**Kick-off: neutral grounding resistor in an outdoor cabinet**

Substation builders keep asking us for a resistor that stands between the star point of a transformer or generator and the station earth. It must hold an earth fault down to a current that the plant survives and a relay still sees. We expect to sell 120 a year, at a middle price. Buyers want long life and little upkeep before looks.

**Electrical duty**
- 6.9 kV system, 50 Hz, so up to 3.98 kV on the neutral
- 10 ohm cold, within 10%
- 400 A for 10 s with at most 760 K rise in the resistor; 15 A without limit of time
- 7.2 kV class, 60 kV impulse: 90 mm of air to earthed metal, 180 mm of outdoor creepage

**Site**
- Outdoors, naturally cooled, IP23
- Within 1.15 m deep, 1.7 m wide and 2.15 m high, terminals included; under 450 kg
- Travels by lorry (allow 1 g sideways), is craned from a spreader beam, then moved the last metres by hand and must stay put
- Opened once a year for cleaning and measuring: a keyed door that opens at least 100 degrees, its lock sheltered from rain

**Connections**
- Neutral from above, lug hole 17 mm, on a replaceable bushing of the 250 A transformer pattern: 74 mm hole, four M10 on a 123 mm circle
- Earth conductor at one side, with a clamp for a 12 mm round pin
- Station earth at two places, lug hole 10.5 mm
- Relay: 5 A at full fault current, by a two-core cable of 6 to 9 mm that is fitted on site

We have the usual switchgear maker's shop: sheet metal, welding, machining, busbar work, wiring and test. Outside we can buy castings, mouldings, printed parts, ceramics, rubber, springs, plating, galvanising and catalogue hardware.

The designer's answer:

**Sixteen megajoules with nowhere to go**

A fault puts 400² x 10 ohm x 10 s = 16 MJ into the resistor. No air flow matters in ten seconds, so the metal itself must store the heat. The 15 A duty is only 15² x 10 = 2.25 kW, and that is what the ventilation is for.

Stainless strip is the cheap choice, but its resistance climbs by about half over such a rise, and the relay would see the current sag. FeCrAl changes by a few per cent. I take strip 12 x 2.5 mm, 30 mm², at 1.39 ohm mm²/m: 214 m gives 214 x 1.39 / 30 = 9.9 ohm. At 13.3 A/mm² the legs rise by 1.39e-6 x (13.3e6)² x 10 / (7100 x 600) = about 580 K. I estimate 600 K at the slot ends.

Coiled strip would need many supports. I punch flat grids instead, with slots from alternate edges, so that each sheet is one zigzag of 20 legs. The turns are 20 mm deep against 12 mm legs, which keeps them nearly as cool. Forty grids make up the length.

**Stacking the banks**

Twenty grids on two rods, with end frames, make a bank 661 mm long and 625 mm across. Two banks end to end need 2 x 661 + 3 x 90 = 1592 mm, and the side bushing adds over 300: about 1.9 m, too wide. Side by side they need 2 x 625 + 270 = 1520 mm, too deep. So they stand one above the other on porcelain posts 130 mm high, with the grids upright so that air rises between them.

**Joints that don't depend on a clamp**

The simple bank passes current from grid to grid through clamped spacers. Heat loosens clamps, and a loose joint burns. I weld a stainless jumper of 30 x 3 mm between neighbouring ears, at front and rear in turn: 400 / 90 = 4.4 A/mm². The spacers, steel beside the jumpers and steatite opposite, then only locate. Six disc springs hold about 2.3 kN on each rod.

Plain expansion lengthens a hot grid by about 4 mm, but each turn also opens, since its inside gets hotter than its outer corners. I estimate 35 mm in all, to be proved by test. The front rod therefore sits in holes and the rear one in slots with 45 mm of travel, on bronze bushes longer than the end plate is thick, so that the clamp never grips the plate. Mica combs keep the grid edges apart.

Each bank drops 2 kV. A wire ties its frame to its middle jumper, so the rod insulation sees 1 kV. Tied to one end of the bank, it would see 2. Flanged end plates and two bolted side ties make the bank a rigid frame for the lorry.

**Copper, bushings and the relay's signal**

Bars are tinned copper 30 x 5 mm: 2.7 A/mm² in the full section and 6.2 beside the 17 mm stud hole, where ten seconds add only 2 K. The neutral enters by the roof, passes the upper bank, a link and the lower bank, and leaves through a current transformer and the side bushing. The link's upper holes are slots, for scatter in the height of the tiers.

Both bushings are porcelain on an M16 copper stud. On the roof, aluminium rings stop against each other, so that nut torque can't overload the gasket or the ground collar. The roof and panels are stainless, and the steel plate behind the side bushing is slit, so that no magnetic plate closes tightly round a stud.

The 400/5 transformer sits on the earth side. Its secondary runs in one unbroken cable out through the floor and up to a terminal box. The loop takes about 5² x 0.019 = 0.5 VA of its 5 VA. That leaves 4.5 / 5² = 0.18 ohm for relay and site cable, which the buyer must confirm. An open secondary is dangerous, so a plug-in link shorts it until the relay is wired.

**A frame to lift by, a skin to take off**

A self-supporting sheet box would be lighter, but every removed panel would weaken it, and the banks must come out through the rear. I weld a frame of 50 mm angle and hot-dip it. The posts are 6 mm thick to take M6 threads. The lintel is only 40 mm deep, since a 50 mm leg would come within 84 mm of live copper.

Two M12 eyes stand on lugs at the ends of a beam under the roof. At the 450 kg limit each takes 225 kg, against a rating of 340. There are four 200 kg castors, two of them braked. On uneven ground two diagonal ones can carry nearly everything, about 370 / 2 = 185 kg each. If the first cabinet weighs over 400 kg, it needs stronger castors.

The skin is eight panels of 2 mm stainless. None wraps two corners, and every flat end has slots that take up 3 mm of frame error. The upper band stands out over the lower and laps it by 13 mm. Louvres open downward with a 5 mm mouth, and the floor slots are 10 mm wide, so a 12.5 mm ball stays out. The 120 upper louvres give about 0.04 m² of outlet. For 2.25 kW I expect the air to warm by some 50 K, which is to be tested.

The door is a tray on three bought hinges with a hollow gasket squeezed from 26 to 22 mm, 15%. A keyed quarter-turn lock drives a ramped cam behind a keeper. A hinged cover keeps rain off it.

**Making 120 a year**

Panels, floor and grids go on the turret punch. One louvre tool serves all panels and one obround tool all grid slots. Roof, door, end plates and ties are lasered; those with flanges are then bent, with corner reliefs. Most frame pieces are sawn, drilled and welded, and the open angles drain the zinc. Porcelain is turned, glazed and fired, with grinding only where a bushing seals. Rings and studs are turned, except the split top ring of the roof bushing, which is milled. The lock cover and its plate are printed in PA12, since 120 a year don't repay a mould. Castors, hinges, lock, eyes, transformer, box, glands, springs and fasteners are bought.

**Order of assembly**

The galvanised frame gets its lower posts, floor and castors. The banks are stacked, framed and welded on the bench, then slid in, lower one first. The transformer and its cable go in while the frame is open. The roof follows with its bushing, then the eyes, whose nuts are tightened before the upper panels stand close behind them. Then come the neutral bar, front panel, door, side wall with box and bushing, and the remaining panels. The cable is clipped and connected in the box last.

**Check against the brief**

- Resistance: met by calculation, 9.9 ohm against 9 to 11. Sheet scatter isn't counted, so each batch must be measured.
- 400 A for 10 s: met by calculation from cold, about 600 K at the hottest place against 760. After long running at 15 A: not shown; to be tested from there.
- 15 A continuous: to be tested.
- Clearance: met as drawn. The narrowest place is about 91 mm against 90, from the earth bushing's inner cap to its flange screws. Tolerances must be added up, and the inner porcelain lengthened if they take that 1 mm.
- Outdoor creepage: met, over 250 mm on both bushings against 180.
- 60 kV impulse: to be tested.
- IP23: the ball is kept out; spray is to be tested.
- Size: met, 1.02 x 1.52 x 1.92 m over cover, bushing, eye and stud, within 1.15 x 1.7 x 2.15.
- Mass: met, about 370 kg against 450.
- Crane lift: met from a spreader beam for the eyes, 225 kg against 340. Their lugs, welds and short top rails must still be worked out.
- Moving by hand: met on firm, level ground. Staying put: not met, since the two brakes lock wheels but not swivels. Once in place, the base frame must be bolted to the ground by removable brackets, with their anchors worked out for wind.
- Lorry, 1 g: to be tested. I estimate 1.4 mm of sway along the rods.
- Door: met, 120 degrees, keyed, lock under its cover.
- Connections: met, but for the relay's burden. M16 neutral stud on the 74/123 pattern, 12 mm earth pin, two M10 earth studs, 5 A to the relay and a spare gland for its cable.
- 120 a year: met with these processes, none of which needs a large tool.
- Middle price: not costed; it must be before release.
- Long life: not shown. The buyer must say how many faults the test should repeat.

There are some weak spots. Slanted slings would bend eyes that stand across the lifting beam, so the eyes stand in line with it, and such a pull stays in their plane. The eyes, lugs and beam must still be worked out for it, so the spreader beam has to be used. The shorting link must be pulled once the relay is wired, or the relay sees nothing. A fault could then outlast the resistor's ten seconds, so the handover sheet has two lines to sign: the link is pulled, and a test current through the earth bar shows on the relay. The rod springs have only 1.8 mm left before they are flat, and heat takes 1.3 of it. Setting errors must be shown to fit in the other 0.5, or the rods need more springs. Nothing but a hand holds the open door in wind. It needs a stay that latches by itself, strong enough for the wind.

The model that follows has neither the ground fixing nor the door stay yet. Release waits for the costing, the ground fixing, the sums for straight and slanted lifts, springs and clearance, and a door stay that clears the bonding lead and, with the door shut, keeps 90 mm from live copper.

design.py (build123d, millimetres) builds the pieces and their assembly, and ends with product, the parts list, where each made piece names the folder of its shop programs. Its other words: bodies: what moves as one, the first standing still; joins: how the copies of a body hold; joints: a tree, each at 0 in the pose drawn; after: joints that move first; holds_by: the pair that keeps a setting, or hand, or load; stops: copies that meet at the end of a range; rolls: how it runs on the floor; cables: drawn only; order: each copy with the way it comes from, and how far; show: about six seconds of the product at work; along: threaded on before the wire is fixed; in_place: wound, tied or threaded where it sits; yearly: how many are made in a year; spec: the ratings, loads, sizes and flows of such a product; harnesses: wires and cables with their ends, holds and runs, cut to length. Part 1 of 3:

FILE: design.py
"""Neutral grounding resistor, 6.9/sqrt(3) kV, 10 ohm, 400 A for 10 s, in a louvred cabinet. The door faces -x."""
from math import cos, radians, sin

from build123d import *


# Frame: welded angle, hot-dip galvanised
FRAME_X, FRAME_Y = 461, 571  # half sizes over the posts
ANGLE, ANGLE_T, POST_T, LINTEL, LINTEL_T = 50, 5, 6, 40, 4
GAUGE, RAIL_HOLE_AT, RAIL_HOLE, M8_HOLE = 28, 220, 11, 9  # holes from the heel and from the middle
JAMB_DEPTH, BOND_GAUGE, RAIL_BEVEL = 40, 24, 10
PAD_L, PAD_W, PAD_T = 150, 96, 10
PACKER_W, PACKER_TOP = 30, 1540
LUG_W, LUG_L, LUG_H = 30, 34, 45
GUSSET, GUSSET_SNIPE = ANGLE - ANGLE_T, 10
EYE_Y, EYE_SEAT = 590, 2.5

# Castors: plate 100 x 85, four M8 at 80 x 60
CASTOR_X, CASTOR_Y, CASTOR_H, CASTOR_HOLES = 370, 528, 155, (80, 60)
WHEEL_D, WHEEL_W, TRAIL = 125, 37, 38
AXLE, PEDAL = (-TRAIL, 0, WHEEL_D / 2 - CASTOR_H), (-63, 0, -25)

# Skin
T, BEND_R, CORNER_GAP = 2, 2, 0.2
HEIGHT, ROOF_L, ROOF_W, ROOF_RIM = 1600, 986, 1220, 35
BASE_Z, TOP_Z = CASTOR_H + PAD_T, HEIGHT - T
LOWER, UPPER = (142, 1125), (1112, 1576)  # bottom and top edges of the two bands
LAP, SCREW_IN, SCREW_HOLE = 42, 17, 7
SCREW_SLOT, HINGE_HOLE = (12, SCREW_HOLE), 11  # take up the 3 by which the welded frame may stray
LOWER_SCREWS = [177 + 181 * i for i in range(6)]
UPPER_SCREWS, TOP_SCREW = [1138, 1207, 1262, 1388, 1515], 1530
LOUVRE_L, LOUVRE_W, LOUVRE_H = 78, 17, 7
SIDE_COLUMNS = [122 * (i - 3) for i in range(7)]
FRONT_COLUMNS = [134 * (i - 3.5) for i in range(8)]
DOOR_COLUMNS = [-458, 458]
LOWER_ROWS = [185 + 98 * i for i in range(10)]
DOOR_ROWS = [228 + 94 * i for i in range(10)]
UPPER_SIDE_ROWS = [1205 + 102 * i for i in range(4)]
UPPER_FRONT_ROWS = [1185 + 104 * i for i in range(4)]
FLOOR_SLOT, FLOOR_GRID = (70, 10), (90, 40, 9, 21)  # slots keep out a 12.5 ball
FLOOR_GLAND, GLAND_HOLE = (-185, -483), 16.3  # gland hole M16
EARTHING_Y, EARTHING_Z = 422, (622, BASE_Z + 1.5 * ANGLE)  # the frame's two M10 earth studs
EARTHING_HOLE = 24  # the panels pass over the studs' nuts

# Door
DOOR_W, DOOR_H, DOOR_RIM, DOOR_Z, DOOR_PROUD = 656, 904, 18, 646, 24
OPENING_W, OPENING_H = 616, 862
SEAL_W, SEAL_H = 10, 26
HINGE_Z = [DOOR_Z + 353 * i for i in (-1, 0, 1)]
HINGE_Y, HINGE_PIN, HINGE_SCREWS, LEAF_SCREW, DOOR_SWING = -341, 26, (-13, 13), -35, 120
RIB_W, RIB_T, RIB_ENDS, M5_HOLE = 25, 8, (-7.5, 490), 5.5  # ends from the leaf's screw
LOCK_Y, LOCK_D, LOCK_FLATS, LOCK_SQUARE, HANDLE_L = 215, 19, 16, 8, 60
PLATE_W, PLATE_H, PLATE_T = 82, 145, 4
COVER_W, COVER_H, COVER_D, COVER_T, KNUCKLE, PIN_D, PIN_L = 70, 120, 34, 3, 7, 4, 20
PIVOT = (COVER_H / 2 - 2 * KNUCKLE, COVER_D - COVER_T - KNUCKLE)
WAVE, WAVE_T = (9.5, 4.4, 0.2), 0.8  # outside, bore, strip; height as fitted. Two brake the cover with 50 N mm, against 24 of its weight
LOCK_GRIP = PLATE_T + DOOR_PROUD + T + ANGLE_T
CAM_L, CAM_W, CAM_T, CAM_R, RAMP_L, RAMP_W, RAMP_ANGLE, RAMP_AT = 48, 36, 4, 5, 20, 30, 20, 4
KEEPER_W, KEEPER_DROP, KEEPER_ENDS = 50, 12, (LOCK_Y + 24, OPENING_W / 2)
BOND_Z, DOOR_BOND = 820, (-285, 950)  # the bonding lead's bolt on the jamb and its stud on the door

# Bushings. On the roof: tank hole for 12 to 36 kV, 250 A, 74 across with four M10 studs on 123. Studs: stud M16
NEUTRAL_X, TANK_HOLE, TANK_CIRCLE, TANK_BOLT = -312, 74, 123, 11
BASE_RING, CENTRING_RING, PRESS_RING = (144, 108, 16.5), (150, 108, 14), (140, 92, 14)  # outside, bore, height
FLANGE_GASKET, CUSHION, CAP_GASKET, WALL_GASKET = (107.5, 84, 4), (104, 92, 3), (32, 24.4, 2), (100, 75.5, 2)  # free sizes
RING_SPLIT, WELD_ROOM = 1, 13.5
FLANGE_SEAT, THIN_SEAT = 3.2, 1.6  # gaskets of 4 and 2 as squeezed
NEUTRAL_ENDS, EARTH_ENDS, COLLAR_D, COLLAR_H, PORCELAIN_BORE = (-115, 259), (-100, 222), 104, 25, 20
NEUTRAL_STUD, EARTH_STUD, STUD_D, STUD_THREADS = (-182, 314), (-167, 276), 16, (48, 70)  # threads: outer end, inner end
CAP_D, CAP_TOP, CAP_H, CAP_BORE = 32, 24, 10, 16.1
SPIGOT_AF, SPIGOT_D, SPIGOT_H, POCKET_AF, POCKET_DEPTH = 21, 24, 16, 22, 24
STUD_SPRING = (31.5, 16.3, 2, 2.3)  # outside, bore, thickness, height at 4600 N; a pair follows the 0.2 by which a stud outgrows its porcelain
EARTH_X, EARTH_Z, WALL_HOLE, WALL_CIRCLE = 295, 290, 68, 87
LAND_D, BUSHING_PLATE, DOUBLER_W, DOUBLER_T = 75, 70, 300, 3
BOSS_D, BOSS_H, FLANGE_D, FLANGE_H, FLANGE_BORE, FLANGE_TAP, FLANGE_DRILL = 100, 41, 150, 57, 70, 15, 19
KEY_D, KEY_AT, KEY_W = 76, 28, 5  # the groove that keys the cement in the flange
SOCKET_AF, SOCKET_HEX, SOCKET_D, SOCKET_L, SOCKET_TAP, SOCKET_DRILL = 24, 25, 20, 61, 20, 24
TERMINAL_PIN_D, TERMINAL_PIN_L, TERMINAL_PIN_AT = 12, 62, 51
TERMINAL_PIN_THREAD = 23  # M12
EDGE, ROD_EDGE = 1, 1.5  # chamfers of turned pieces

# Resistor: 40 FeCrAl grids welded in series, 214 m of strip 12 x 2.5 at 1.39 ohm mm2/m = 9.9 ohm.
# 400 A for 10 s heats the legs by 580 K and the slot ends by 600 K, and lengthens a grid by 35 (440 A: 700 K and 41)
GRIDS, LEGS, STRIP, SLOT, BRIDGE, GRID_T, GRID_H, EAR = 20, 20, 12, 12, 20, 2.5, 290, 48
LEG_PITCH = STRIP + SLOT
GRID_W = LEGS * LEG_PITCH - SLOT
ROD_X, ROD_Z, ROD_L, EAR_TIP = (GRID_W + EAR) / 2, (GRID_H - EAR) / 2, 610, GRID_W / 2 + EAR
SLIDE, SLIDER_D, SLIDER_HOLE, END_PLAY = 45, 18, 18.5, 1.5  # the rear rod slides in slots at 6 N a grid; a hot grid buckles at 37 N
SLEEVE_D, SLEEVE_BORE, STACK_BORE, ROD_WASHER = 16, 12.4, 17, (37, 13, 3)
ROD_SPRING, ROD_SPRINGS = (28, 12.2, 1.5, 1.8), 3  # at 2300 N; the six of a rod have 1.8 left to flat and 2.7 to slack, and heat moves them by 1.3
SPACER_L, STEEL_SPACER_D, CERAMIC_SPACER_D, BUSH_L, BUSH_D = 20, 25, 36, 44, 40
GRID_PITCH = GRID_T + SPACER_L
TERMINAL_T, TERMINAL_H, JUMPER_T, JUMPER_W, WIRE_D = 3, 60, 3, 30, 4
STACK = (GRIDS * GRID_PITCH - SPACER_L) / 2  # half length over the grids
CLAMPED = STACK + TERMINAL_T + BUSH_L  # half length over the end bushes
WEB = CLAMPED + ROD_WASHER[2] + END_PLAY  # half length between the end plates
END_L, END_X = 2 * (EAR_TIP + WIRE_D) + SLIDE, SLIDE / 2
END_H, END_FLANGE, END_T, END_R, END_WINDOW, END_SLOT = 340, 64, 4, 5, (380, 170), (19.5, 13.5)
TIE_H, TIE_Z, TIE_BOLTS = 100, -110, 70
COMB_T, COMB_H, COMB_SLOT, COMB_AT, TENON = 5, 44, (GRID_T + 2.5, 28), GRID_H / 2 - 18, 20  # 10 of room for the 8 that a hot grid sags and grows
COMB_L = 2 * WEB - 1
COMBS = [(k * LEG_PITCH + 14, s) for s, ks in ((-1, (-7, -1, 5)), (1, (-4, 2))) for k in ks]  # x and edge; each stays on its bridge as the grid grows
BANK_X, INSULATOR_X, INSULATOR_Y, INSULATOR_H, M12_HOLE = 26, 200, 303, 130, 13.5
INSERT_D, INSERT_L, INSERT_FLANGE, INSERT_TAP, INSERT_DRILL = 24, 30, (38, 3), 20, 23.5
INSERT_GROOVE, CEMENT_T = (21, 12, 5), 3  # groove: diameter, start, width
SEAT_Z = BASE_Z + ANGLE_T + ANGLE
TIER_Z = [SEAT_Z + i * (INSULATOR_H + END_H) for i in range(2)]
BANK_Z = [z + INSULATOR_H + END_H / 2 for z in TIER_Z]

# Copper 30 x 5, 2.7 A/mm2. Laps: bar end 30, holes 11, 15 from the end and 30 apart
BAR_W, BAR_T, BAR_R, BAR_HOLE, BAR_PITCH, BAR_END, BAR_EYE, STUD_HOLE = 30, 5, 5, 11, 30, 15, 22, 17
LAP_HOLES = (-BAR_PITCH / 2, BAR_PITCH / 2)
BAR_TAIL = BAR_PITCH / 2 + BAR_END
BAR_Y = STACK + TERMINAL_T
LOW_LAP, HIGH_LAP = (z + ROD_Z for z in BANK_Z)
STEP_Z, BAR_KNEE, LINK_SLOT = 480, 2 * BAR_W, 17

# Current transformer, cast resin, on a shelf of the frame
CT_X, CT_L, CT_BODY, CT_NOSE, CT_WINDOW, CT_SCREWS = -75, 320, (120, 90), (44, 60), (12, 32), (-148, 148)
CT_FOOT, CT_HOLES, CT_TERMINAL, SHELF_ENDS, SHELF_T, SHELF_BOND = (90, 166, 4), (60, 140), (-53, -88), (-87, 47), 8, (-67, 70)

# Terminal box
BOX_X, BOX_Z, BOX_W, BOX_H, BOX_D, LID_D, BOX_T = -315, 948, 160, 190, 68, 24, 3
BOX_FIXINGS, LID_SCREWS, RAIL_SCREWS = (100, 140), (138, 168), 75
BOX_GLANDS = [(-34, 50), (34, 28)]  # across and out from the wall; the second, for the relay cable

# Wiring
CABLE_D, GLAND_SEAL = 8.3, 16  # a gland grips so far outside its wall
CT_STRIP, BOX_STRIP = (9, 0, 32), 36  # the jacket's ends, from the floor gland and from the clip in the box
CLIP_D, CLIP_W, CLIP_T, CLIP_LINER, CLIP_REACH, CLIP_HOLE = 8, 12, 0.8, 1.5, 12.5, 5.3
CLIP_R = CLIP_D / 2 + CLIP_LINER + CLIP_T
CLIP_EYE = (CLIP_REACH, 0, 2 * CLIP_T - CLIP_R)  # the loop lies beside the standoff, and leaves the screw's head free
CLIP_AT, CLIP_TURN, CLIP_DROP, CLINCH_HOLE = (-280, -538), 135, 40, 5  # the floor clip holds the cable below the wall's edge and wide of the castor
CLIP_RISE, M4_WASHER = 30, (9, 4.3, 0.8)  # the clip in the box stands on a fixing of the rail
POLE_W, POLE_L, POLE_H, ENTRY_D, ENTRY_DEPTH, ENTRY_Z, LINK_PIN = 6.2, 47.7, 42, 5, 8, 17, (3, 15)  # rail terminals
CT_POLES, CT_TAP, S2_TURN = (-15, 15), 12, 40  # S1 and S2, tapped M5; the core's lug on S2 points over S1
# Ring lugs: hole, palm width and thickness, barrel outside and bore, from the hole to the barrel's mouth
CORE_LUG, EARTH_LUG, SHELF_LUG, BOND_LUG = (5.3, 10, 0.8, 3.9, 2.3, 14), (5.3, 10, 1, 5.6, 3.6, 15), (8.4, 14, 1, 5.6, 3.6, 19), (8.4, 14, 2, 6.8, 4.8, 19)
LUG_BARREL, LUG_LIFT, BOND_RISE = 6, 0.2, 20

# ISO hexagons: across flats, head height, nut height
HEX = {5: (8, 3.5, 4.7), 8: (13, 5.3, 6.8), 10: (16, 6.4, 8.4), 12: (18, 7.5, 10.8), 16: (24, 10, 14.8)}
PAN = {4: (8, 3.1), 5: (9.5, 3.7), 6: (12, 4.6)}
LOCK_WASHER = {5: (9.2, 5.1, 1.2), 8: (14.8, 8.1, 2), 10: (18.1, 10.2, 2.2), 12: (21.1, 12.2, 2.5), 16: (27.4, 16.2, 3.5)}  # DIN 127 B
NUT10, NUT16 = HEX[10][2], HEX[16][2]
CAP_STACK = CAP_GASKET[2] + CAP_H
TAIL_STACK = CAP_STACK + 2 * STUD_SPRING[3] + NUT16  # from a porcelain's inner end to its bar
NEUTRAL_BAR_Z = HEIGHT + FLANGE_SEAT + NEUTRAL_ENDS[0] - TAIL_STACK
EARTH_BAR_Y = -(FRAME_Y + T + THIN_SEAT + EARTH_ENDS[0] - TAIL_STACK)
CT_Y, CT_H = EARTH_BAR_Y + CT_WINDOW[0] / 2, EARTH_Z - BASE_Z - ANGLE_T - SHELF_T

UP, DOWN = (Align.CENTER, Align.CENTER, Align.MIN), (Align.CENTER, Align.CENTER, Align.MAX)
SIDES = (-1, 1)
CORNERS = [(-1, -1), (1, -1), (1, 1), (-1, 1)]


def grid(us, vs):
    return [(u, v) for u in us for v in vs]


def four(across, along, u=0, v=0):
    return [(u + a * across / 2, v + b * along / 2) for a, b in CORNERS]


def circle_of_four(d, u=0, v=0):
    return four(d * cos(radians(45)), d * sin(radians(45)), u, v)


def screw_slots(us, vs):
    return {SCREW_SLOT: grid(us, vs)}


def upper_side(s):
    """The upper side panel whose lap, toward the door, lies at its end s."""
    return dict(ends=sorted((s * (FRAME_X + 3 * T), -s * (FRAME_X + 4 * T))), band=UPPER, laps=[s], louvres=grid(SIDE_COLUMNS, UPPER_SIDE_ROWS),
                holes={SCREW_SLOT: grid([-s * SCREW_X], UPPER_SCREWS), SCREW_HOLE: [(s * SCREW_X, TOP_SCREW)]}, window=(LUG_W + 10, TOP_Z - LUG_H - 5, UPPER[1]))


# Panels as seen from outside. laps: the end that folds round a corner; holes: size and places; window: width, bottom, top
# No panel wraps two corners, and each flat end has slots.
SCREW_X, SCREW_Y = FRAME_X - SCREW_IN, FRAME_Y - SCREW_IN
COVERED = grid(SIDE_COLUMNS[:2], LOWER_ROWS[7:9]) + grid(SIDE_COLUMNS[5:], LOWER_ROWS[1:2])  # by the box and the bushing
LOWER_FRONT = dict(ends=(T - FRAME_Y, FRAME_Y - T), band=LOWER, laps=[], window=(OPENING_W, DOOR_Z - OPENING_H / 2, DOOR_Z + OPENING_H / 2),
                   louvres=[p for p in grid(DOOR_COLUMNS, DOOR_ROWS) if p != (DOOR_COLUMNS[0], DOOR_ROWS[4])],
                   holes={SCREW_SLOT: grid((-SCREW_Y, SCREW_Y), LOWER_SCREWS), HINGE_HOLE: [(-HINGE_Y, z + dz) for z, dz in grid(HINGE_Z, HINGE_SCREWS)],
                          EARTHING_HOLE: [(-EARTHING_Y, EARTHING_Z[0])]})
LOWER_RIGHT = dict(ends=(-FRAME_X - 2 * T, FRAME_X - T), band=LOWER, laps=[-1], louvres=[p for p in grid(SIDE_COLUMNS, LOWER_ROWS) if p not in COVERED],
                   holes={SCREW_SLOT: grid([SCREW_X], LOWER_SCREWS) + circle_of_four(WALL_CIRCLE, EARTH_X, EARTH_Z),
                          5.5: four(*BOX_FIXINGS, BOX_X, BOX_Z), WALL_HOLE: [(EARTH_X, EARTH_Z)]})
LOWER_LEFT = dict(ends=(T - FRAME_X, FRAME_X + 2 * T), band=LOWER, laps=[1], louvres=grid(SIDE_COLUMNS, LOWER_ROWS),
                  holes=screw_slots([-SCREW_X], LOWER_SCREWS))
LOWER_REAR = dict(ends=(-FRAME_Y - 2 * T, FRAME_Y - T), band=LOWER, laps=[-1], louvres=grid(FRONT_COLUMNS, LOWER_ROWS),
                  holes={SCREW_SLOT: grid([SCREW_Y], LOWER_SCREWS), EARTHING_HOLE: [(-EARTHING_Y, EARTHING_Z[1])]})
UPPER_FRONT = dict(ends=(-FRAME_Y - 3 * T, FRAME_Y + 3 * T), band=UPPER, laps=[], louvres=grid(FRONT_COLUMNS, UPPER_FRONT_ROWS),
                   holes=screw_slots((-SCREW_Y, SCREW_Y), UPPER_SCREWS))
UPPER_RIGHT, UPPER_LEFT = upper_side(-1), upper_side(1)
UPPER_REAR = dict(ends=(-FRAME_Y - 3 * T, FRAME_Y + 3 * T), band=UPPER, laps=[-1], louvres=grid(FRONT_COLUMNS, UPPER_FRONT_ROWS),
                  holes=screw_slots([SCREW_Y], UPPER_SCREWS))
LAP_SCREWS = {LOWER: (SCREW_IN, LOWER_SCREWS), UPPER: (SCREW_IN + 3 * T, UPPER_SCREWS)}  # behind the panel's inner face, and heights


# ---- Shared features

def rectangle(u0, v0, u1, v1):
    return Pos((u0 + u1) / 2, (v0 + v1) / 2) * Rectangle(abs(u1 - u0), abs(v1 - v0), mode=Mode.PRIVATE)


def outline(points):
    """A polygon; a third number rounds that corner."""
    with BuildSketch() as sketch:
        Polygon(*[p[:2] for p in points], align=None)
        for u, v, radius in (p for p in points if len(p) == 3):
            fillet(sketch.vertices().sort_by_distance((u, v, 0))[0], radius)
    return sketch.sketch


def revolved(points):
    with BuildPart() as body:
        with BuildSketch(Plane.XZ):
            add(outline(points))
        revolve(axis=Axis.Z)
    return body.part


def ring(outside, bore, height, edge=0):
    with BuildPart() as body:
        Cylinder(outside / 2, height, align=UP)
        if edge:
            chamfer(body.edges().filter_by(GeomType.CIRCLE), edge)
        Hole(bore / 2)
    return body.part


def fold(u, s, depth, t=T, r=BEND_R):
    """Section of a flange folded down from a sheet that lies between 0 and t; its outer face is at u and looks toward s."""
    with BuildSketch() as section:
        with Locations((u - s * (r + t), -r)):
            Circle(r + t)
            Circle(r, mode=Mode.SUBTRACT)
        add(rectangle(u - s * (r + t), -r, u, t), mode=Mode.INTERSECT)
        add(rectangle(u - s * t, t - depth, u, -r))
    return section.sketch


def angle_bar(start, end, holes=(), d=0, legs=(ANGLE, ANGLE), t=ANGLE_T):
    """Angle along z with its heel on the axis; holes (x, z) in the leg along x."""
    with BuildPart() as bar:
        with BuildSketch(Plane.XY.offset(start)):
            Polygon((0, 0), (legs[0], 0), (legs[0], t), (t, t), (t, legs[1]), (0, legs[1]), align=None)
        extrude(amount=end - start)
        if holes:
            with Locations(Plane.XZ), Locations(*holes):
                Hole(d / 2)
    return bar.part


def flat_bar(width, t, start, end):
    with BuildPart() as bar, Locations((0, 0, start)):
        Box(width, t, end - start, align=UP)
    return bar.part


def lock_hole(play):
    with BuildSketch() as hole:
        Circle((LOCK_D + play) / 2)
        Rectangle(2 * LOCK_D, LOCK_FLATS + play, mode=Mode.INTERSECT)
    return hole.sketch


# ---- Frame

POST_HOLES = LOWER_SCREWS + UPPER_SCREWS + [TOP_SCREW]
RAIL_HOLES = grid([GAUGE], (-RAIL_HOLE_AT, RAIL_HOLE_AT))
BANK_RAIL_HOLES = grid([GAUGE], (-BANK_X - INSULATOR_X, INSULATOR_X - BANK_X))
JAMB_Y, JAMB_ENDS = OPENING_W / 2 + ANGLE, (BASE_Z + ANGLE, DOOR_Z + OPENING_H / 2)
JAMB_HOLES = [(JAMB_Y + HINGE_Y, z + dz) for z, dz in grid(HINGE_Z, HINGE_SCREWS)]
PAD_HOLES = four(*CASTOR_HOLES, FRAME_X - CASTOR_X, FRAME_Y - CASTOR_Y)
EARTH_PAD_ENDS = (JAMB_Y, FRAME_Y - ANGLE)
SHELF = (SHELF_ENDS[0], GAUGE - FRAME_Y - CT_Y, SHELF_ENDS[1], -INSULATOR_Y - GAUGE - CT_Y)
SHELF_HOLES = four(*CT_HOLES) + [SHELF_BOND]


def make_post():
    """Both legs are tapped M6, so that one post suits every corner."""
    with BuildPart() as post:
        add(angle_bar(BASE_Z, TOP_Z, t=POST_T))
        with Locations(Plane.XZ, Plane.YZ), Locations(*grid([SCREW_IN], POST_HOLES)):
            Hole(3)
    return post.part


def make_long_rail():
    return angle_bar(ANGLE - FRAME_Y, FRAME_Y - ANGLE, RAIL_HOLES, RAIL_HOLE)


def make_short_rail():
    return angle_bar(ANGLE - FRAME_X, FRAME_X - ANGLE, RAIL_HOLES, RAIL_HOLE)


def make_bank_rail():
    """The slanted ends clear the root radius of the long rails."""
    with BuildPart() as rail:
        add(angle_bar(-FRAME_X, FRAME_X, BANK_RAIL_HOLES, M12_HOLE))
        for s in SIDES:
            split(bisect_by=Plane((0, 0, s * (FRAME_X - ANGLE_T)), z_dir=(0, -sin(radians(RAIL_BEVEL)), -s * cos(radians(RAIL_BEVEL)))))
    return rail.part


def make_lintel():
    return angle_bar(ANGLE - FRAME_Y, FRAME_Y - ANGLE, legs=(LINTEL, LINTEL), t=LINTEL_T)


def make_hinge_jamb():
    """Its short leg keeps 94 from the earth bar."""
    with BuildPart() as jamb:
        add(angle_bar(*JAMB_ENDS, JAMB_HOLES, SCREW_HOLE, (ANGLE, JAMB_DEPTH)))
        with Locations(Plane.YZ), Locations((BOND_GAUGE, 2 * DOOR_Z - BOND_Z)):
            Hole(M8_HOLE / 2)  # for the door's bonding lead
    return jamb.part


def make_latch_jamb():
    return angle_bar(*JAMB_ENDS)


def make_keeper():
    """Reaches from the jamb to the cam; it lies low, so that the turned cam's ramp passes over it."""
    return flat_bar(KEEPER_W, ANGLE_T, *KEEPER_ENDS)


def make_bushing_plate():
    """Ties the side bushing to post and rail; the slit leaves no magnetic ring round the stud."""
    with BuildPart() as plate:
        with BuildSketch():
            add(rectangle(-BUSHING_PLATE, BASE_Z + ANGLE - EARTH_Z, FRAME_X - ANGLE - EARTH_X, BUSHING_PLATE))
            Circle(WALL_HOLE / 2, mode=Mode.SUBTRACT)
            add(rectangle(-BUSHING_PLATE, -3, 0, 3), mode=Mode.SUBTRACT)
            with Locations(*circle_of_four(WALL_CIRCLE)):
                Circle(4, mode=Mode.SUBTRACT)
        extrude(amount=ANGLE_T)
    return plate.part


def make_earth_pad():
    """Carries an earth stud; the seat of its nut is kept free of zinc runs."""
    with BuildPart() as pad:
        add(flat_bar(ANGLE, ANGLE_T, *EARTH_PAD_ENDS))
        with Locations(Plane.XZ), Locations((0, EARTHING_Y)):
            Hole(RAIL_HOLE / 2)
    return pad.part


def make_ct_shelf():
    with BuildPart() as shelf:
        with BuildSketch():
            add(rectangle(*SHELF))
            with Locations(*SHELF_HOLES):
                Circle(4, mode=Mode.SUBTRACT)  # M8
        extrude(amount=SHELF_T)
    return shelf.part


def make_castor_pad():
    with BuildPart() as pad:
        Box(PAD_L, PAD_W, PAD_T, align=(Align.MIN, Align.MIN, Align.CENTER))
        with Locations(*PAD_HOLES):
            Hole(4)  # M8
    return pad.part


def make_packer(t=2 * T):
    """Sets the upper band out over the lower one."""
    with BuildPart() as packer:
        with Locations((0, 0, LOWER[1] + 1)):
            Box(PACKER_W, t, PACKER_TOP - LOWER[1] - 1, align=UP)
        with Locations(Plane.XZ), Locations(*grid([0], UPPER_SCREWS)):
            Hole(SCREW_HOLE / 2)
    return packer.part


def make_corner_packer():
    """At the far corner, where no lap lies under the panels."""
    return make_packer(3 * T)


def make_lifting_lug():
    with BuildPart() as lug:
        Box(LUG_W, LUG_L, LUG_H, align=(Align.CENTER, Align.MIN, Align.CENTER))
        with Locations((0, EYE_Y - FRAME_Y)):
            Hole(M12_HOLE / 2)
    return lug.part


def make_beam_gusset():
    """Carries the web of the lifting beam on to the rail behind a lug; the cut corner clears the root radius and drains the zinc."""
    with BuildPart() as gusset:
        with BuildSketch():
            Polygon((GUSSET_SNIPE, 0), (GUSSET, 0), (GUSSET, GUSSET), (0, GUSSET), (0, GUSSET_SNIPE), align=None)
        extrude(amount=ANGLE_T / 2, both=True)
    return gusset.part


# ---- Skin

def panel(ends, band, laps, louvres, holes, window=None):
    """x runs along the wall, y is the height above the floor, z points outward from the inner face."""
    left, right = (u - s * (BEND_R + T) * (s in laps) for u, s in zip(ends, SIDES))
    behind, heights = LAP_SCREWS[band]
    with BuildPart() as hood:  # open downward
        with BuildSketch(Plane.YZ):
            Polygon((-LOUVRE_W / 2, 0), (LOUVRE_W / 2, 0), (-LOUVRE_W / 2, LOUVRE_H), align=None)
        extrude(amount=LOUVRE_L, both=True)
        with BuildSketch(Plane.XZ):
            Trapezoid(LOUVRE_L, LOUVRE_H, 45, align=(Align.CENTER, Align.MIN))
        extrude(amount=LOUVRE_W, both=True, mode=Mode.INTERSECT)
    with BuildPart() as sheet:
        with BuildSketch():
            add(rectangle(left, band[0], right, band[1]))
            for size, places in holes.items():
                with Locations(*places):
                    if size == SCREW_SLOT:
                        SlotOverall(*size, mode=Mode.SUBTRACT)
                    else:
                        Circle(size / 2, mode=Mode.SUBTRACT)
            if window:
                add(rectangle(-window[0] / 2, window[1], window[0] / 2, window[2]), mode=Mode.SUBTRACT)
        extrude(amount=T)
        for s in laps:
            with BuildSketch(Plane.XZ.offset(-band[1])):
                add(fold(ends[s > 0], s, LAP))
            extrude(amount=band[1] - band[0])
            with Locations(Plane.YZ.offset(ends[s > 0])), Locations(*grid(heights, [-behind])):
                Cylinder(SCREW_HOLE / 2, 3 * T, mode=Mode.SUBTRACT)
        with Locations(*[(u, v, T) for u, v in louvres]):
            add(hood.part)
        with Locations(*louvres):
            add(hood.part, mode=Mode.SUBTRACT)
    return sheet.part


def make_lower_front_panel():
    return panel(**LOWER_FRONT)


def make_lower_right_panel():
    return panel(**LOWER_RIGHT)


def make_lower_left_panel():
    return panel(**LOWER_LEFT)


def make_lower_rear_panel():
    return panel(**LOWER_REAR)


def make_upper_front_panel():
    return panel(**UPPER_FRONT)


def make_upper_right_panel():
    return panel(**UPPER_RIGHT)


def make_upper_left_panel():
    return panel(**UPPER_LEFT)


def make_upper_rear_panel():
    return panel(**UPPER_REAR)


def tray(length, width, rim, t=T, r=BEND_R):
    """A sheet with four edges folded down. The corner seams and bend reliefs are left unwelded"""
    inset, relief = 2 * (r + t), t / 2
    with BuildPart() as sheet:
        with BuildSketch():
            Rectangle(length - inset, width - inset - 2 * relief)
            Rectangle(length - inset - 2 * relief, width - inset)
        extrude(amount=t)
        for plane, across, along in ((Plane.XZ, length, width), (Plane.YZ, width, length)):
            with BuildSketch(plane):
                add([fold(s * across / 2, s, rim, t, r) for s in SIDES])
            extrude(amount=(along - inset) / 2 - relief, both=True)
            with BuildSketch(plane):
                add([rectangle(s * (across / 2 - t), t - rim, s * across / 2, -r - relief) for s in SIDES])
            extrude(amount=along / 2 - t - CORNER_GAP, both=True)
    return sheet.part


def make_roof():
    with BuildPart() as roof:
        add(tray(ROOF_L, ROOF_W, ROOF_RIM))
        with Locations((NEUTRAL_X, 0)):
            Hole(TANK_HOLE / 2)
        with Locations((0, -EYE_Y), (0, EYE_Y)):
            Hole(M12_HOLE / 2)
    return roof.part


def make_roof_doubler():
    """Stiffens the roof under the bushing, between two top rails."""
    with BuildPart() as plate:
        with BuildSketch():
            add(rectangle(ANGLE + 8 - FRAME_X, -DOUBLER_W / 2, -ANGLE / 2 - 8, DOUBLER_W / 2))
            with Locations((NEUTRAL_X, 0)):
                Circle(TANK_HOLE / 2, mode=Mode.SUBTRACT)
        extrude(amount=-DOUBLER_T)
    return plate.part


FLOOR_BOLTS = four(2 * (FRAME_X - GAUGE), 2 * RAIL_HOLE_AT) + four(2 * RAIL_HOLE_AT, 2 * (FRAME_Y - GAUGE))
FLOOR_EDGE, FLOOR_NOTCH = (FRAME_X - 5, FRAME_Y - 5), (FRAME_X - PAD_L - 6, FRAME_Y - PAD_W - 6)


def make_floor_screen():
    with BuildPart() as screen:
        with BuildSketch():
            Rectangle(2 * FLOOR_EDGE[0], 2 * FLOOR_NOTCH[1])
            Rectangle(2 * FLOOR_NOTCH[0], 2 * FLOOR_EDGE[1])
            with GridLocations(*FLOOR_GRID):
                Rectangle(*FLOOR_SLOT, mode=Mode.SUBTRACT)
            with Locations(*FLOOR_BOLTS):
                Circle(M8_HOLE / 2, mode=Mode.SUBTRACT)
            with Locations(FLOOR_GLAND):
                Circle(GLAND_HOLE / 2, mode=Mode.SUBTRACT)
            with Locations(CLIP_AT):
                Circle(CLINCH_HOLE / 2, mode=Mode.SUBTRACT)
        extrude(amount=T)
    return screen.part


# ---- Door

def make_door():
    with BuildPart() as door:
        add(tray(DOOR_W, DOOR_H, DOOR_RIM))
        with BuildSketch():
            with Locations((-LOCK_Y, 0)):
                add(lock_hole(0.3))
            with Locations(*[(LEAF_SCREW - HINGE_Y, z - DOOR_Z) for z in HINGE_Z]):
                Circle(M5_HOLE / 2)
        extrude(amount=T, mode=Mode.SUBTRACT)
    return door.part


def make_door_rib():
    """Backs a hinge leaf, and takes the moment when the door is pushed against its stop."""
    with BuildPart() as rib:
        add(flat_bar(RIB_W, RIB_T, *RIB_ENDS))
        with Locations(Plane.XZ):
            Hole(M5_HOLE / 2)
    return rib.part


def make_lock_plate():
    """Its ledge sheds rain, carries the cover's pins and stops the cover at 90 degrees."""
    with BuildPart() as plate:
        with BuildSketch():
            RectangleRounded(PLATE_W, PLATE_H, 6)
            add(lock_hole(0.4), mode=Mode.SUBTRACT)
        extrude(amount=-PLATE_T)
        with BuildSketch(Plane.YZ):
            add(rectangle(PIVOT[0] - 4, 0, PIVOT[0] + KNUCKLE, PIVOT[1] - 3))
            with Locations(PIVOT):
                Circle(KNUCKLE - 0.5)
                Circle(PIN_D / 2, mode=Mode.SUBTRACT)
        extrude(amount=COVER_W / 2 - COVER_T - WAVE_T, both=True)
    return plate.part


def make_lock_cover():
    top = COVER_H / 2
    with BuildPart() as cover:
        with BuildSketch(Plane.YZ):
            add(outline([(-top, 0), (PIVOT[0] - 1, 0), (top, 7), (top, COVER_D), (-top, COVER_D)]))
        extrude(amount=COVER_W / 2, both=True)
        front = cover.edges().group_by(Axis.Z)[-1].sort_by(Axis.Y)[:3]
        fillet(front + cover.edges().filter_by(Axis.Z).group_by(Axis.Y)[0], 5)
        with Locations((0, COVER_T)):
            Box(COVER_W - 2 * COVER_T, COVER_H, COVER_D - COVER_T, align=UP, mode=Mode.SUBTRACT)
        with Locations(Plane.YZ), Locations(PIVOT):
            Hole(PIN_D / 2 + 0.25)
    return cover.part


def make_cam():
    """Turns behind the keeper; the ramp leads and draws the door onto its seal."""
    with BuildPart() as cam:
        with BuildSketch():
            heel, hub = CAM_L - RAMP_W, CAM_L - RAMP_W - CAM_R
            add(outline([(-CAM_W / 2, -CAM_W / 2, 10), (CAM_L, -CAM_W / 2, 10), (CAM_L, RAMP_AT), (heel, RAMP_AT), (heel, 0, 2), (hub, 0, 2),
                         (hub, CAM_W / 2, 10), (-CAM_W / 2, CAM_W / 2, 10)]))
            Rectangle(LOCK_SQUARE + 0.2, LOCK_SQUARE + 0.2, mode=Mode.SUBTRACT)
        extrude(amount=CAM_T)
        root, bend = cam.faces().sort_by_distance((CAM_L - RAMP_W / 2, RAMP_AT, CAM_T / 2))[0], Axis((0, RAMP_AT, -CAM_R), (-1, 0, 0))
        revolve(root, bend, RAMP_ANGLE)
        extrude(root.rotate(bend, RAMP_ANGLE), RAMP_L)
    return cam.part


# ---- Bushings

def porcelain(foot, top, points):
    """The end faces are ground; a hexagon pocket in each keys a cap"""
    with BuildPart() as body:
        add(revolved([(0, foot), *points, (0, top)]))
        Hole(PORCELAIN_BORE / 2)
        with BuildSketch(Plane.XY.offset(foot), Plane.XY.offset(top - POCKET_DEPTH)) as pocket:
            RegularPolygon(POCKET_AF / 2, 6, major_radius=False)
            fillet(pocket.vertices(), 2)
        extrude(amount=POCKET_DEPTH, mode=Mode.SUBTRACT)
    return body.part


def make_neutral_porcelain():
    """Both faces of the collar are ground, so that the rings round it set the gasket's squeeze."""
    (foot, top), collar = NEUTRAL_ENDS, COLLAR_D / 2
    return porcelain(foot, top, [(34, foot, 5), (34, 0, 2), (collar, 0, 2), (collar, COLLAR_H, 1), (44.5, COLLAR_H, 1.5),  # stem and collar
                                 (43, 87, 4), (68, 89, 7), (68, 104, 8), (46, 117, 6), (38, 200, 4), (60, 202, 6), (60, 216, 8),
                                 (26, 230, 4), (26, 242, 1.5), (29, 244, 1.5), (29, top, 3)])


def make_earth_porcelain():
    foot, top = EARTH_ENDS
    return porcelain(foot, top, [(30, foot, 5), (30, FLANGE_H),  # stem
                                 (66, FLANGE_H, 2), (66, 64, 4), (40, 70, 8), (40, 91, 6), (64, 94, 3), (64, 101, 3), (45, 110, 8), (42, 183, 8),
                                 (76, 187, 3), (76, 194, 3), (33, 198, 2), (33, 205, 3), (27, 206, 1), (27, 213, 3), (19, top, 2)])


def bolted_ring(sizes):
    with BuildPart() as body:
        add(ring(*sizes, EDGE))
        with Locations(*circle_of_four(TANK_CIRCLE)):
            Hole(TANK_BOLT / 2)
    return body.part


def make_base_ring():
    """With the centring ring it stops the press ring, and so sets the squeeze of gasket and cushion."""
    with BuildPart() as base:
        add(ring(*BASE_RING, EDGE))
        with Locations(-Plane.XY), Locations(*circle_of_four(TANK_CIRCLE)):  # clears the studs' welds
            CounterSinkHole(TANK_BOLT / 2, WELD_ROOM / 2, counter_sink_angle=90)
    return base.part


def make_centring_ring():
    return bolted_ring(CENTRING_RING)


def make_press_ring():
    """One of two halves, since a whole ring passes neither sheds nor collar. Its nuts take 12 Nm and thread-locking compound."""
    with BuildPart() as half:
        add(bolted_ring(PRESS_RING))
        split(bisect_by=Plane.ZX.offset(RING_SPLIT / 2))
    return half.part


def make_earth_flange():
    with BuildPart() as flange:
        add(ring(BOSS_D, FLANGE_BORE, BOSS_H))
        with Locations((0, 0, -THIN_SEAT)):  # meets the wall and so sets the gasket's squeeze
            add(ring(LAND_D, FLANGE_BORE, THIN_SEAT))
        with Locations((0, 0, BOSS_H)):
            add(ring(FLANGE_D, FLANGE_BORE, FLANGE_H - BOSS_H, 2 * EDGE))
        add(make_flange_cement(), mode=Mode.SUBTRACT)
        with Locations(*circle_of_four(WALL_CIRCLE)):  # M6
            Cylinder(3, FLANGE_TAP, align=UP, mode=Mode.SUBTRACT)
            Cylinder(2.5, FLANGE_DRILL, align=UP, mode=Mode.SUBTRACT)
    return flange.part


def make_flange_cement():
    with BuildPart() as cement:
        add(ring(FLANGE_BORE, 60, FLANGE_H))
        with Locations((0, 0, KEY_AT)):
            add(ring(KEY_D, FLANGE_BORE, KEY_W))
    return cement.part


def stud(start, end, d=STUD_D, edge=ROD_EDGE):
    with BuildPart() as rod:
        with Locations((0, 0, start)):
            Cylinder(d / 2, end - start, align=UP)
        chamfer(rod.edges().filter_by(GeomType.CIRCLE), edge)
    return rod.part


def make_neutral_stud():
    return stud(*NEUTRAL_STUD)


def make_earth_stud():
    return stud(*EARTH_STUD)


def make_bushing_cap():
    """The hexagon spigot centres the stud in the porcelain and keeps it from turning."""
    with BuildPart() as cap:
        with BuildSketch():
            RegularPolygon(SPIGOT_AF / 2, 6, major_radius=False)
            Circle(SPIGOT_D / 2, mode=Mode.INTERSECT)
        extrude(amount=-SPIGOT_H)
        add(revolved([(0, 0), (CAP_D / 2, 0), (CAP_D / 2, CAP_H / 2), (CAP_TOP / 2, CAP_H), (0, CAP_H)]))
        Hole(CAP_BORE / 2)
    return cap.part


def make_terminal_socket():
    with BuildPart() as socket:
        with BuildSketch():
            RegularPolygon(SOCKET_AF / 2, 6, major_radius=False)
        extrude(amount=SOCKET_HEX)
        Cylinder(SOCKET_D / 2, SOCKET_L, align=UP)
        chamfer(socket.edges().sort_by(Axis.Z)[-1], EDGE)
        Cylinder(STUD_D / 2, SOCKET_TAP, align=UP, mode=Mode.SUBTRACT)
        Cylinder(7, SOCKET_DRILL, align=UP, mode=Mode.SUBTRACT)
        with Locations(Plane.XZ), Locations((0, TERMINAL_PIN_AT)):
            Hole(TERMINAL_PIN_D / 2)  # M12
    return socket.part


def make_terminal_pin():
    """Takes the clamp of the earth conductor; screwed into the socket and silver-brazed."""
    return stud(0, TERMINAL_PIN_L, TERMINAL_PIN_D)


def make_flange_gasket():
    return ring(*FLANGE_GASKET)


def make_cushion():
    return ring(*CUSHION)


def make_cap_gasket():
    return ring(*CAP_GASKET)


def make_wall_gasket():
    with BuildPart() as gasket:
        add(ring(*WALL_GASKET))
        with Locations(*circle_of_four(WALL_CIRCLE)):
            Hole(SCREW_HOLE / 2)
    return gasket.part


# ---- Resistor banks. In a bank x runs along the grids, y is up and z runs along the rods.

EAR_Z = ROD_Z - EAR / 2
GRID_SIDE = [(GRID_W / 2, -GRID_H / 2), (GRID_W / 2, EAR_Z, SLOT / 2), (EAR_TIP, EAR_Z), (EAR_TIP, GRID_H / 2)]
GRID_OUTLINE = GRID_SIDE + [(-x, *rest) for x, *rest in reversed(GRID_SIDE)]
GRID_SLOTS = [((i - LEGS / 2) * LEG_PITCH, 1 if i % 2 else -1) for i in range(1, LEGS)]  # x, and the edge it opens to: the outer ones open at the ears, so that every leg carries


def make_grid():
    """Slots from alternate edges leave one long strip; its turns are wider, and so hardly hotter than its legs. Each ear hangs on a sleeved rod."""
    with BuildPart() as plate:
        with BuildSketch():
            add(outline(GRID_OUTLINE))
            with Locations(*[(x, s * BRIDGE) for x, s in GRID_SLOTS]):
                SlotOverall(GRID_H, SLOT, rotation=90, mode=Mode.SUBTRACT)
            with Locations((-ROD_X, ROD_Z), (ROD_X, ROD_Z)):
                Circle(STACK_BORE / 2, mode=Mode.SUBTRACT)
        extrude(amount=GRID_T)
    return plate.part


def make_grid_jumper():
    """Welded between the tips of two ears, so that no current depends on the rod's clamp."""
    return flat_bar(JUMPER_T, JUMPER_W, 0, SPACER_L)


WIRE_ENDS = (TIE_Z + TIE_H / 2 - JUMPER_W, ROD_Z + JUMPER_W / 2)


def make_potential_wire():
    """Holds a bank's frame at the voltage of its middle jumper, 1 kV from either terminal."""
    with BuildPart() as wire, Locations((0, 0, WIRE_ENDS[0])):
        Cylinder(WIRE_D / 2, WIRE_ENDS[1] - WIRE_ENDS[0], align=UP)
    return wire.part


def make_slide_bush():
    """Longer than the end plate is thick, so that the rod's clamp passes the plate by and the rod can slide."""
    return ring(SLIDER_D, SLEEVE_BORE, END_T + 2 * END_PLAY)


def make_steel_spacer():
    return ring(STEEL_SPACER_D, STACK_BORE, SPACER_L)


def make_ceramic_spacer():
    return ring(CERAMIC_SPACER_D, STACK_BORE, SPACER_L, EDGE)


def make_end_bush():
    return ring(BUSH_D, STACK_BORE, BUSH_L, EDGE)


def make_rod_sleeve():
    """Wound mica paper, cut short so that the rod's whole force goes through the spacers."""
    return ring(SLEEVE_D, SLEEVE_BORE, 2 * (CLAMPED - END_PLAY))


def make_bank_terminal():
    reach = NEUTRAL_X - BANK_X + ROD_X
    with BuildPart() as terminal:
        with BuildSketch():
            add(outline([(reach - BAR_W / 2, -TERMINAL_H / 2, 5), (EAR / 2, -TERMINAL_H / 2, 20), (EAR / 2, TERMINAL_H / 2, 20), (reach - BAR_W / 2, TERMINAL_H / 2, 5)]))
            Circle(STACK_BORE / 2, mode=Mode.SUBTRACT)
            with Locations(*grid([reach], LAP_HOLES)):
                Circle(BAR_HOLE / 2, mode=Mode.SUBTRACT)
        extrude(amount=TERMINAL_T)
    return terminal.part


END_FEET = [s * INSULATOR_X - END_X for s in SIDES]
END_TIES = [s * TIE_Z + k * TIE_BOLTS / 2 for s, k in CORNERS]


def make_end_plate():
    """A tray, with a hole for the front rod and a slot for the rear one. Its holes are paired, so that it suits either end."""
    with BuildPart() as plate:
        add(tray(END_L, END_H, END_FLANGE, END_T, END_R))
        with BuildSketch():
            with Locations((-ROD_X - END_X, ROD_Z)):
                Circle(SLIDER_HOLE / 2)
            with Locations((ROD_X, ROD_Z)):
                SlotCenterToCenter(SLIDE, SLIDER_HOLE)
            with Locations(*[(x - END_X, COMB_AT + TENON / 2) for x, _ in COMBS]):
                Rectangle(COMB_T + 0.6, TENON + 0.4)
            mirror(about=Plane.XZ)
            RectangleRounded(*END_WINDOW, 20)
        extrude(amount=END_T, mode=Mode.SUBTRACT)
        with BuildSketch(Plane.XZ), Locations(*grid(END_FEET, [WEB + END_T - INSULATOR_Y])):
            SlotOverall(*END_SLOT, rotation=90)
        extrude(amount=END_H, both=True, mode=Mode.SUBTRACT)
        with Locations(Plane.YZ), Locations(*grid(END_TIES, [WEB + END_T - INSULATOR_Y])):
            Hole(M8_HOLE / 2)
    return plate.part


def make_side_tie():
    """Two of them make a rigid frame of the end plates: both tiers sway 1.4 at 1 g along the rods."""
    with BuildPart() as tie:
        with BuildSketch():
            RectangleRounded(2 * (WEB + END_FLANGE), TIE_H, 10)
            with Locations(*four(2 * INSULATOR_Y, TIE_BOLTS)):
                Circle(M8_HOLE / 2, mode=Mode.SUBTRACT)
        extrude(amount=END_T)
    return tie.part


def make_comb():
    """Phlogopite mica; guides the edges of the grids and keeps them apart. Its tenons sit in the end plates."""
    with BuildPart() as comb:
        with BuildSketch():
            add([rectangle(-COMB_L / 2, 0, COMB_L / 2, COMB_H), rectangle(-WEB - 10, 0, WEB + 10, TENON)])
            with GridLocations(GRID_PITCH, 0, GRIDS, 1):
                Rectangle(COMB_SLOT[0], 2 * COMB_SLOT[1], mode=Mode.SUBTRACT)
        extrude(amount=COMB_T / 2, both=True)
    return comb.part


POST_END, POST_POCKET = INSERT_FLANGE[1] + CEMENT_T, (INSERT_D / 2 + CEMENT_T, INSERT_L + CEMENT_T)


def make_post_insulator():
    """Five sheds give over 200 of creepage."""
    (pocket, floor), top = POST_POCKET, INSULATOR_H - POST_END
    sheds = [p for z in range(20, 110, 22) for p in ((28, z - 5, 3), (40, z - 3, 2.5), (40, z + 3, 2.5), (28, z + 7, 3))]
    return revolved([(0, floor), (pocket, floor), (pocket, POST_END), (28, POST_END, 2), *sheds,
                     (28, top, 2), (pocket, top), (pocket, INSULATOR_H - floor), (0, INSULATOR_H - floor)])


def insert_blank():
    (d, start, width), (flange, t), r = INSERT_GROOVE, INSERT_FLANGE, INSERT_D / 2
    return revolved([(0, 0), (flange / 2, 0), (flange / 2, t), (r, t), (r, start), (d / 2, start), (d / 2, start + width), (r, start + width), (r, INSERT_L), (0, INSERT_L)])


def make_insulator_insert():
    """Tapped M12, blind; in the cement the groove takes the pull, and a knurl the torque."""
    with BuildPart() as insert:
        add(insert_blank())
        Cylinder(6, INSERT_TAP, align=UP, mode=Mode.SUBTRACT)
        Cylinder(5.1, INSERT_DRILL, align=UP, mode=Mode.SUBTRACT)
    return insert.part


def make_insert_cement():
    """Sets while a jig holds both inserts to height, and so takes up the porcelain's scatter."""
    (pocket, floor), (flange, t) = POST_POCKET, INSERT_FLANGE
    with BuildPart() as cement:
        add(revolved([(0, t), (flange / 2, t), (flange / 2, POST_END), (pocket, POST_END), (pocket, floor), (0, floor)]))
        add(insert_blank(), mode=Mode.SUBTRACT)
    return cement.part

# ---- Copper bars. x = 0 is the line of the neutral stud; y and z are the cabinet's, but the link is drawn flat about its own middle.

def make_neutral_bar():
    foot, top = HIGH_LAP - BAR_TAIL, NEUTRAL_BAR_Z
    with BuildPart() as bar:
        with BuildSketch(Plane.YZ):
            add(outline([(-BAR_Y - BAR_T, foot), (-BAR_Y, foot), (-BAR_Y, top - BAR_T, BAR_R), (BAR_EYE, top - BAR_T), (BAR_EYE, top), (-BAR_Y - BAR_T, top, BAR_R + BAR_T)]))
        extrude(amount=BAR_W / 2, both=True)
        fillet(bar.edges().filter_by(Axis.Y).group_by(Axis.Z)[0] + bar.edges().filter_by(Axis.Z).group_by(Axis.Y)[-1], BAR_R)
        with Locations((0, 0, top)):
            Hole(STUD_HOLE / 2)
        with Locations(Plane.XZ), Locations(*[(0, HIGH_LAP + z) for z in LAP_HOLES]):
            Hole(BAR_HOLE / 2)
    return bar.part


def make_link_bar():
    with BuildPart() as bar:
        with BuildSketch():
            RectangleRounded(BAR_W, HIGH_LAP - LOW_LAP + 2 * BAR_TAIL, BAR_R)
            with Locations((0, (LOW_LAP - HIGH_LAP) / 2)), Locations(*grid([0], LAP_HOLES)):
                Circle(BAR_HOLE / 2, mode=Mode.SUBTRACT)
            with Locations((0, (HIGH_LAP - LOW_LAP) / 2)), Locations(*grid([0], LAP_HOLES)):
                SlotOverall(LINK_SLOT, BAR_HOLE, rotation=90, mode=Mode.SUBTRACT)  # for the scatter in a tier's height
        extrude(amount=BAR_T)
    return bar.part


def make_earth_bar():
    """Drops from the lower bank, steps toward the wall, and runs through the current transformer to the side bushing."""
    top, knee, y, end = LOW_LAP + BAR_TAIL, EARTH_Z + BAR_KNEE + BAR_W, EARTH_BAR_Y, EARTH_X - NEUTRAL_X + BAR_EYE
    half, outer = BAR_W / 2, BAR_R + BAR_T
    with BuildPart() as bar:
        with BuildSketch(Plane.YZ):
            add(outline([(y, knee), (y + BAR_T, knee), (y + BAR_T, STEP_Z, BAR_R), (-BAR_Y, STEP_Z, outer), (-BAR_Y, top),
                         (-BAR_Y - BAR_T, top), (-BAR_Y - BAR_T, STEP_Z + BAR_T, BAR_R), (y, STEP_Z + BAR_T, outer)]))
        extrude(amount=half, both=True)
        with BuildSketch(Plane.XZ.offset(-y - BAR_T)):
            add(outline([(-half, knee), (-half, EARTH_Z - half, BAR_KNEE + BAR_W), (end, EARTH_Z - half), (end, EARTH_Z + half), (half, EARTH_Z + half, BAR_KNEE), (half, knee)]))
            with Locations((end - BAR_EYE, EARTH_Z)):
                Circle(STUD_HOLE / 2, mode=Mode.SUBTRACT)
        extrude(amount=BAR_T)
        with Locations(Plane.XZ), Locations(*[(0, LOW_LAP + z) for z in LAP_HOLES]):
            Hole(BAR_HOLE / 2)
    return bar.part


# ---- Bought parts

def hexagon(af, height, bore=0):
    with BuildPart() as body:
        with BuildSketch():
            RegularPolygon(af / 2, 6, major_radius=False)
        extrude(amount=height)
        if bore:
            Hole(bore / 2)
    return body.part


def make_nut(d, height=None):
    return hexagon(HEX[d][0], height or HEX[d][2], d)


def make_bolt(d, length):
    with BuildPart() as bolt:
        add(hexagon(*HEX[d][:2]))
        Cylinder(d / 2, length, align=DOWN)
    return bolt.part


def make_pan_screw(d, length):
    head, height = PAN[d]
    with BuildPart() as screw:
        add(revolved([(0, -length), (d / 2, -length), (d / 2, 0), (head / 2, 0), (head / 2, height, 0.6 * height), (0, height)]))
        with Locations((0, 0, height)), PolarLocations(0, 2, angular_range=180):
            Box(d, d / 6, height, mode=Mode.SUBTRACT)
    return screw.part


def make_leaf_screw():
    return revolved([(0, -25), (2.5, -25), (2.5, -3.1), (5.6, 0), (0, 0)])


def make_weld_stud(d, length):
    with BuildPart() as pin:
        Cylinder(d / 2 + 0.5, 1, align=UP)
        Cylinder(d / 2, length, align=UP)
    return pin.part


def make_lock_washer(d):  # pressed flat and without its split
    return ring(*LOCK_WASHER[d])


def make_leaf_nut():
    with BuildPart() as nut:
        add([make_nut(5), ring(7.5, 5, 6.2)])
    return nut.part


def make_gland_plug():  # shuts the spare gland until the relay cable is fitted
    return revolved([(0, 5), (4, 5), (4, 23), (6, 23), (6, 25), (0, 25)])


def make_cover_pin():
    with BuildPart() as pin:
        add(ring(PIN_D, 2.4, PIN_L, 0.4))
        Box(0.5, PIN_D, PIN_L, align=(Align.CENTER, Align.MIN, Align.MIN), mode=Mode.SUBTRACT)
    return pin.part


def make_disc_spring(outside, bore, t, height):
    return revolved([(bore / 2, height - t), (outside / 2, 0), (outside / 2, t), (bore / 2, height)])


def make_wave_washer():  # drawn as a cone, a little into the two faces that it presses
    height = WAVE_T + 0.2
    return Pos(0, 0, -height / 2) * make_disc_spring(*WAVE, height)


def make_flange_nut():  # drawn without teeth
    with BuildPart() as nut:
        add([make_nut(8, 8), ring(17.9, 8, 1.2)])
    return nut.part


def make_eye_bolt():
    with BuildPart() as eye:
        add(revolved([(0, -70), (6, -70), (6, 0), (15, 0), (15, 3), (8, 6), (5.5, 11), (0, 11)]))
        with Locations((0, 0, 37)):
            Torus(25, 6, rotation=(90, 0, 0))
    return eye.part


def make_castor_plate():
    with BuildPart() as plate:
        with BuildSketch():
            RectangleRounded(100, 85, 7.5)
            with Locations(*four(*CASTOR_HOLES)):
                Circle(4.5, mode=Mode.SUBTRACT)
        extrude(amount=-3)
        add(revolved([(0, -20), (6, -20), (9, -17.2), (6, -17.2), (6, -8.4), (29, -8.4), (23, -3), (0, -3)]))  # race and king pin
    return plate.part


def make_castor_fork(brake=False):
    with BuildPart() as fork:
        with BuildSketch(Plane.XZ):
            add(outline([(32, -14), (-32, -14), *([(-68, -20), (-68, -30)] if brake else [(-44, -30)]), (-TRAIL - 14, AXLE[2] - 13, 11), (-TRAIL + 7, AXLE[2] - 13, 11), (32, -30)]))
        extrude(amount=25, both=True)
        with BuildSketch(Plane.XZ):
            add([rectangle(-80, -17, 40, -CASTOR_H), rectangle(-80, 0, -32, -17)])
        extrude(amount=22, both=True, mode=Mode.SUBTRACT)
        with Locations((0, 0, -14)):
            Cone(32, 29, 5.5, align=UP)
            Hole(6.1)
        with Locations(Location(AXLE, (90, 0, 0))):
            Cylinder(5, 66)
            with Locations((0, 0, 25), (0, 0, -31.5)):
                add(hexagon(16, 6.5))
        if brake:
            with Locations(Location(PEDAL, (90, 0, 0))):
                Cylinder(2.5, 52)
    return fork.part


def make_castor_wheel():
    r, w = WHEEL_D / 2, WHEEL_W / 2
    half = [(r, 3), (r - 1, 4), (r, 5), (r, w, 8), (47, w), (41, 8), (11, 8), (11, 21.8), (5.1, 21.8)]
    return revolved([(p[0], -p[1], *p[2:]) for p in reversed(half)] + half)


def make_castor_pedal():
    with BuildPart() as pedal:
        with BuildSketch(Plane.XZ):
            Polygon((0, 3), (-22, -0.7), (-61, -11), (-61, -14), (-22, -3.3), (0, -3), align=None)
            Circle(4)
            Circle(2.6, mode=Mode.SUBTRACT)
        extrude(amount=21.6, both=True)
    return pedal.part


def make_hinge_block():
    """The pin lies along y through the origin; the slanted wall of the slot stops the door."""
    with BuildPart() as block:
        with BuildSketch(Plane.XZ):
            add(outline([(-10, -HINGE_PIN), (10, -HINGE_PIN), (10, 8, 4), (-10, 8, 4)]))
        extrude(amount=23, both=True)
        with BuildSketch(Plane.XZ):
            add(rectangle(-20, -6.5, 20, 20))
            add(rectangle(-30, -30, 30, 6), rotation=-DOOR_SWING, mode=Mode.INTERSECT)
        extrude(amount=10.1, both=True, mode=Mode.SUBTRACT)
        Cylinder(3, 30, rotation=(90, 0, 0))
        with Locations(*[(0, y, -HINGE_PIN) for y in HINGE_SCREWS]):
            Cylinder(3, 16, align=UP, mode=Mode.SUBTRACT)
    return block.part
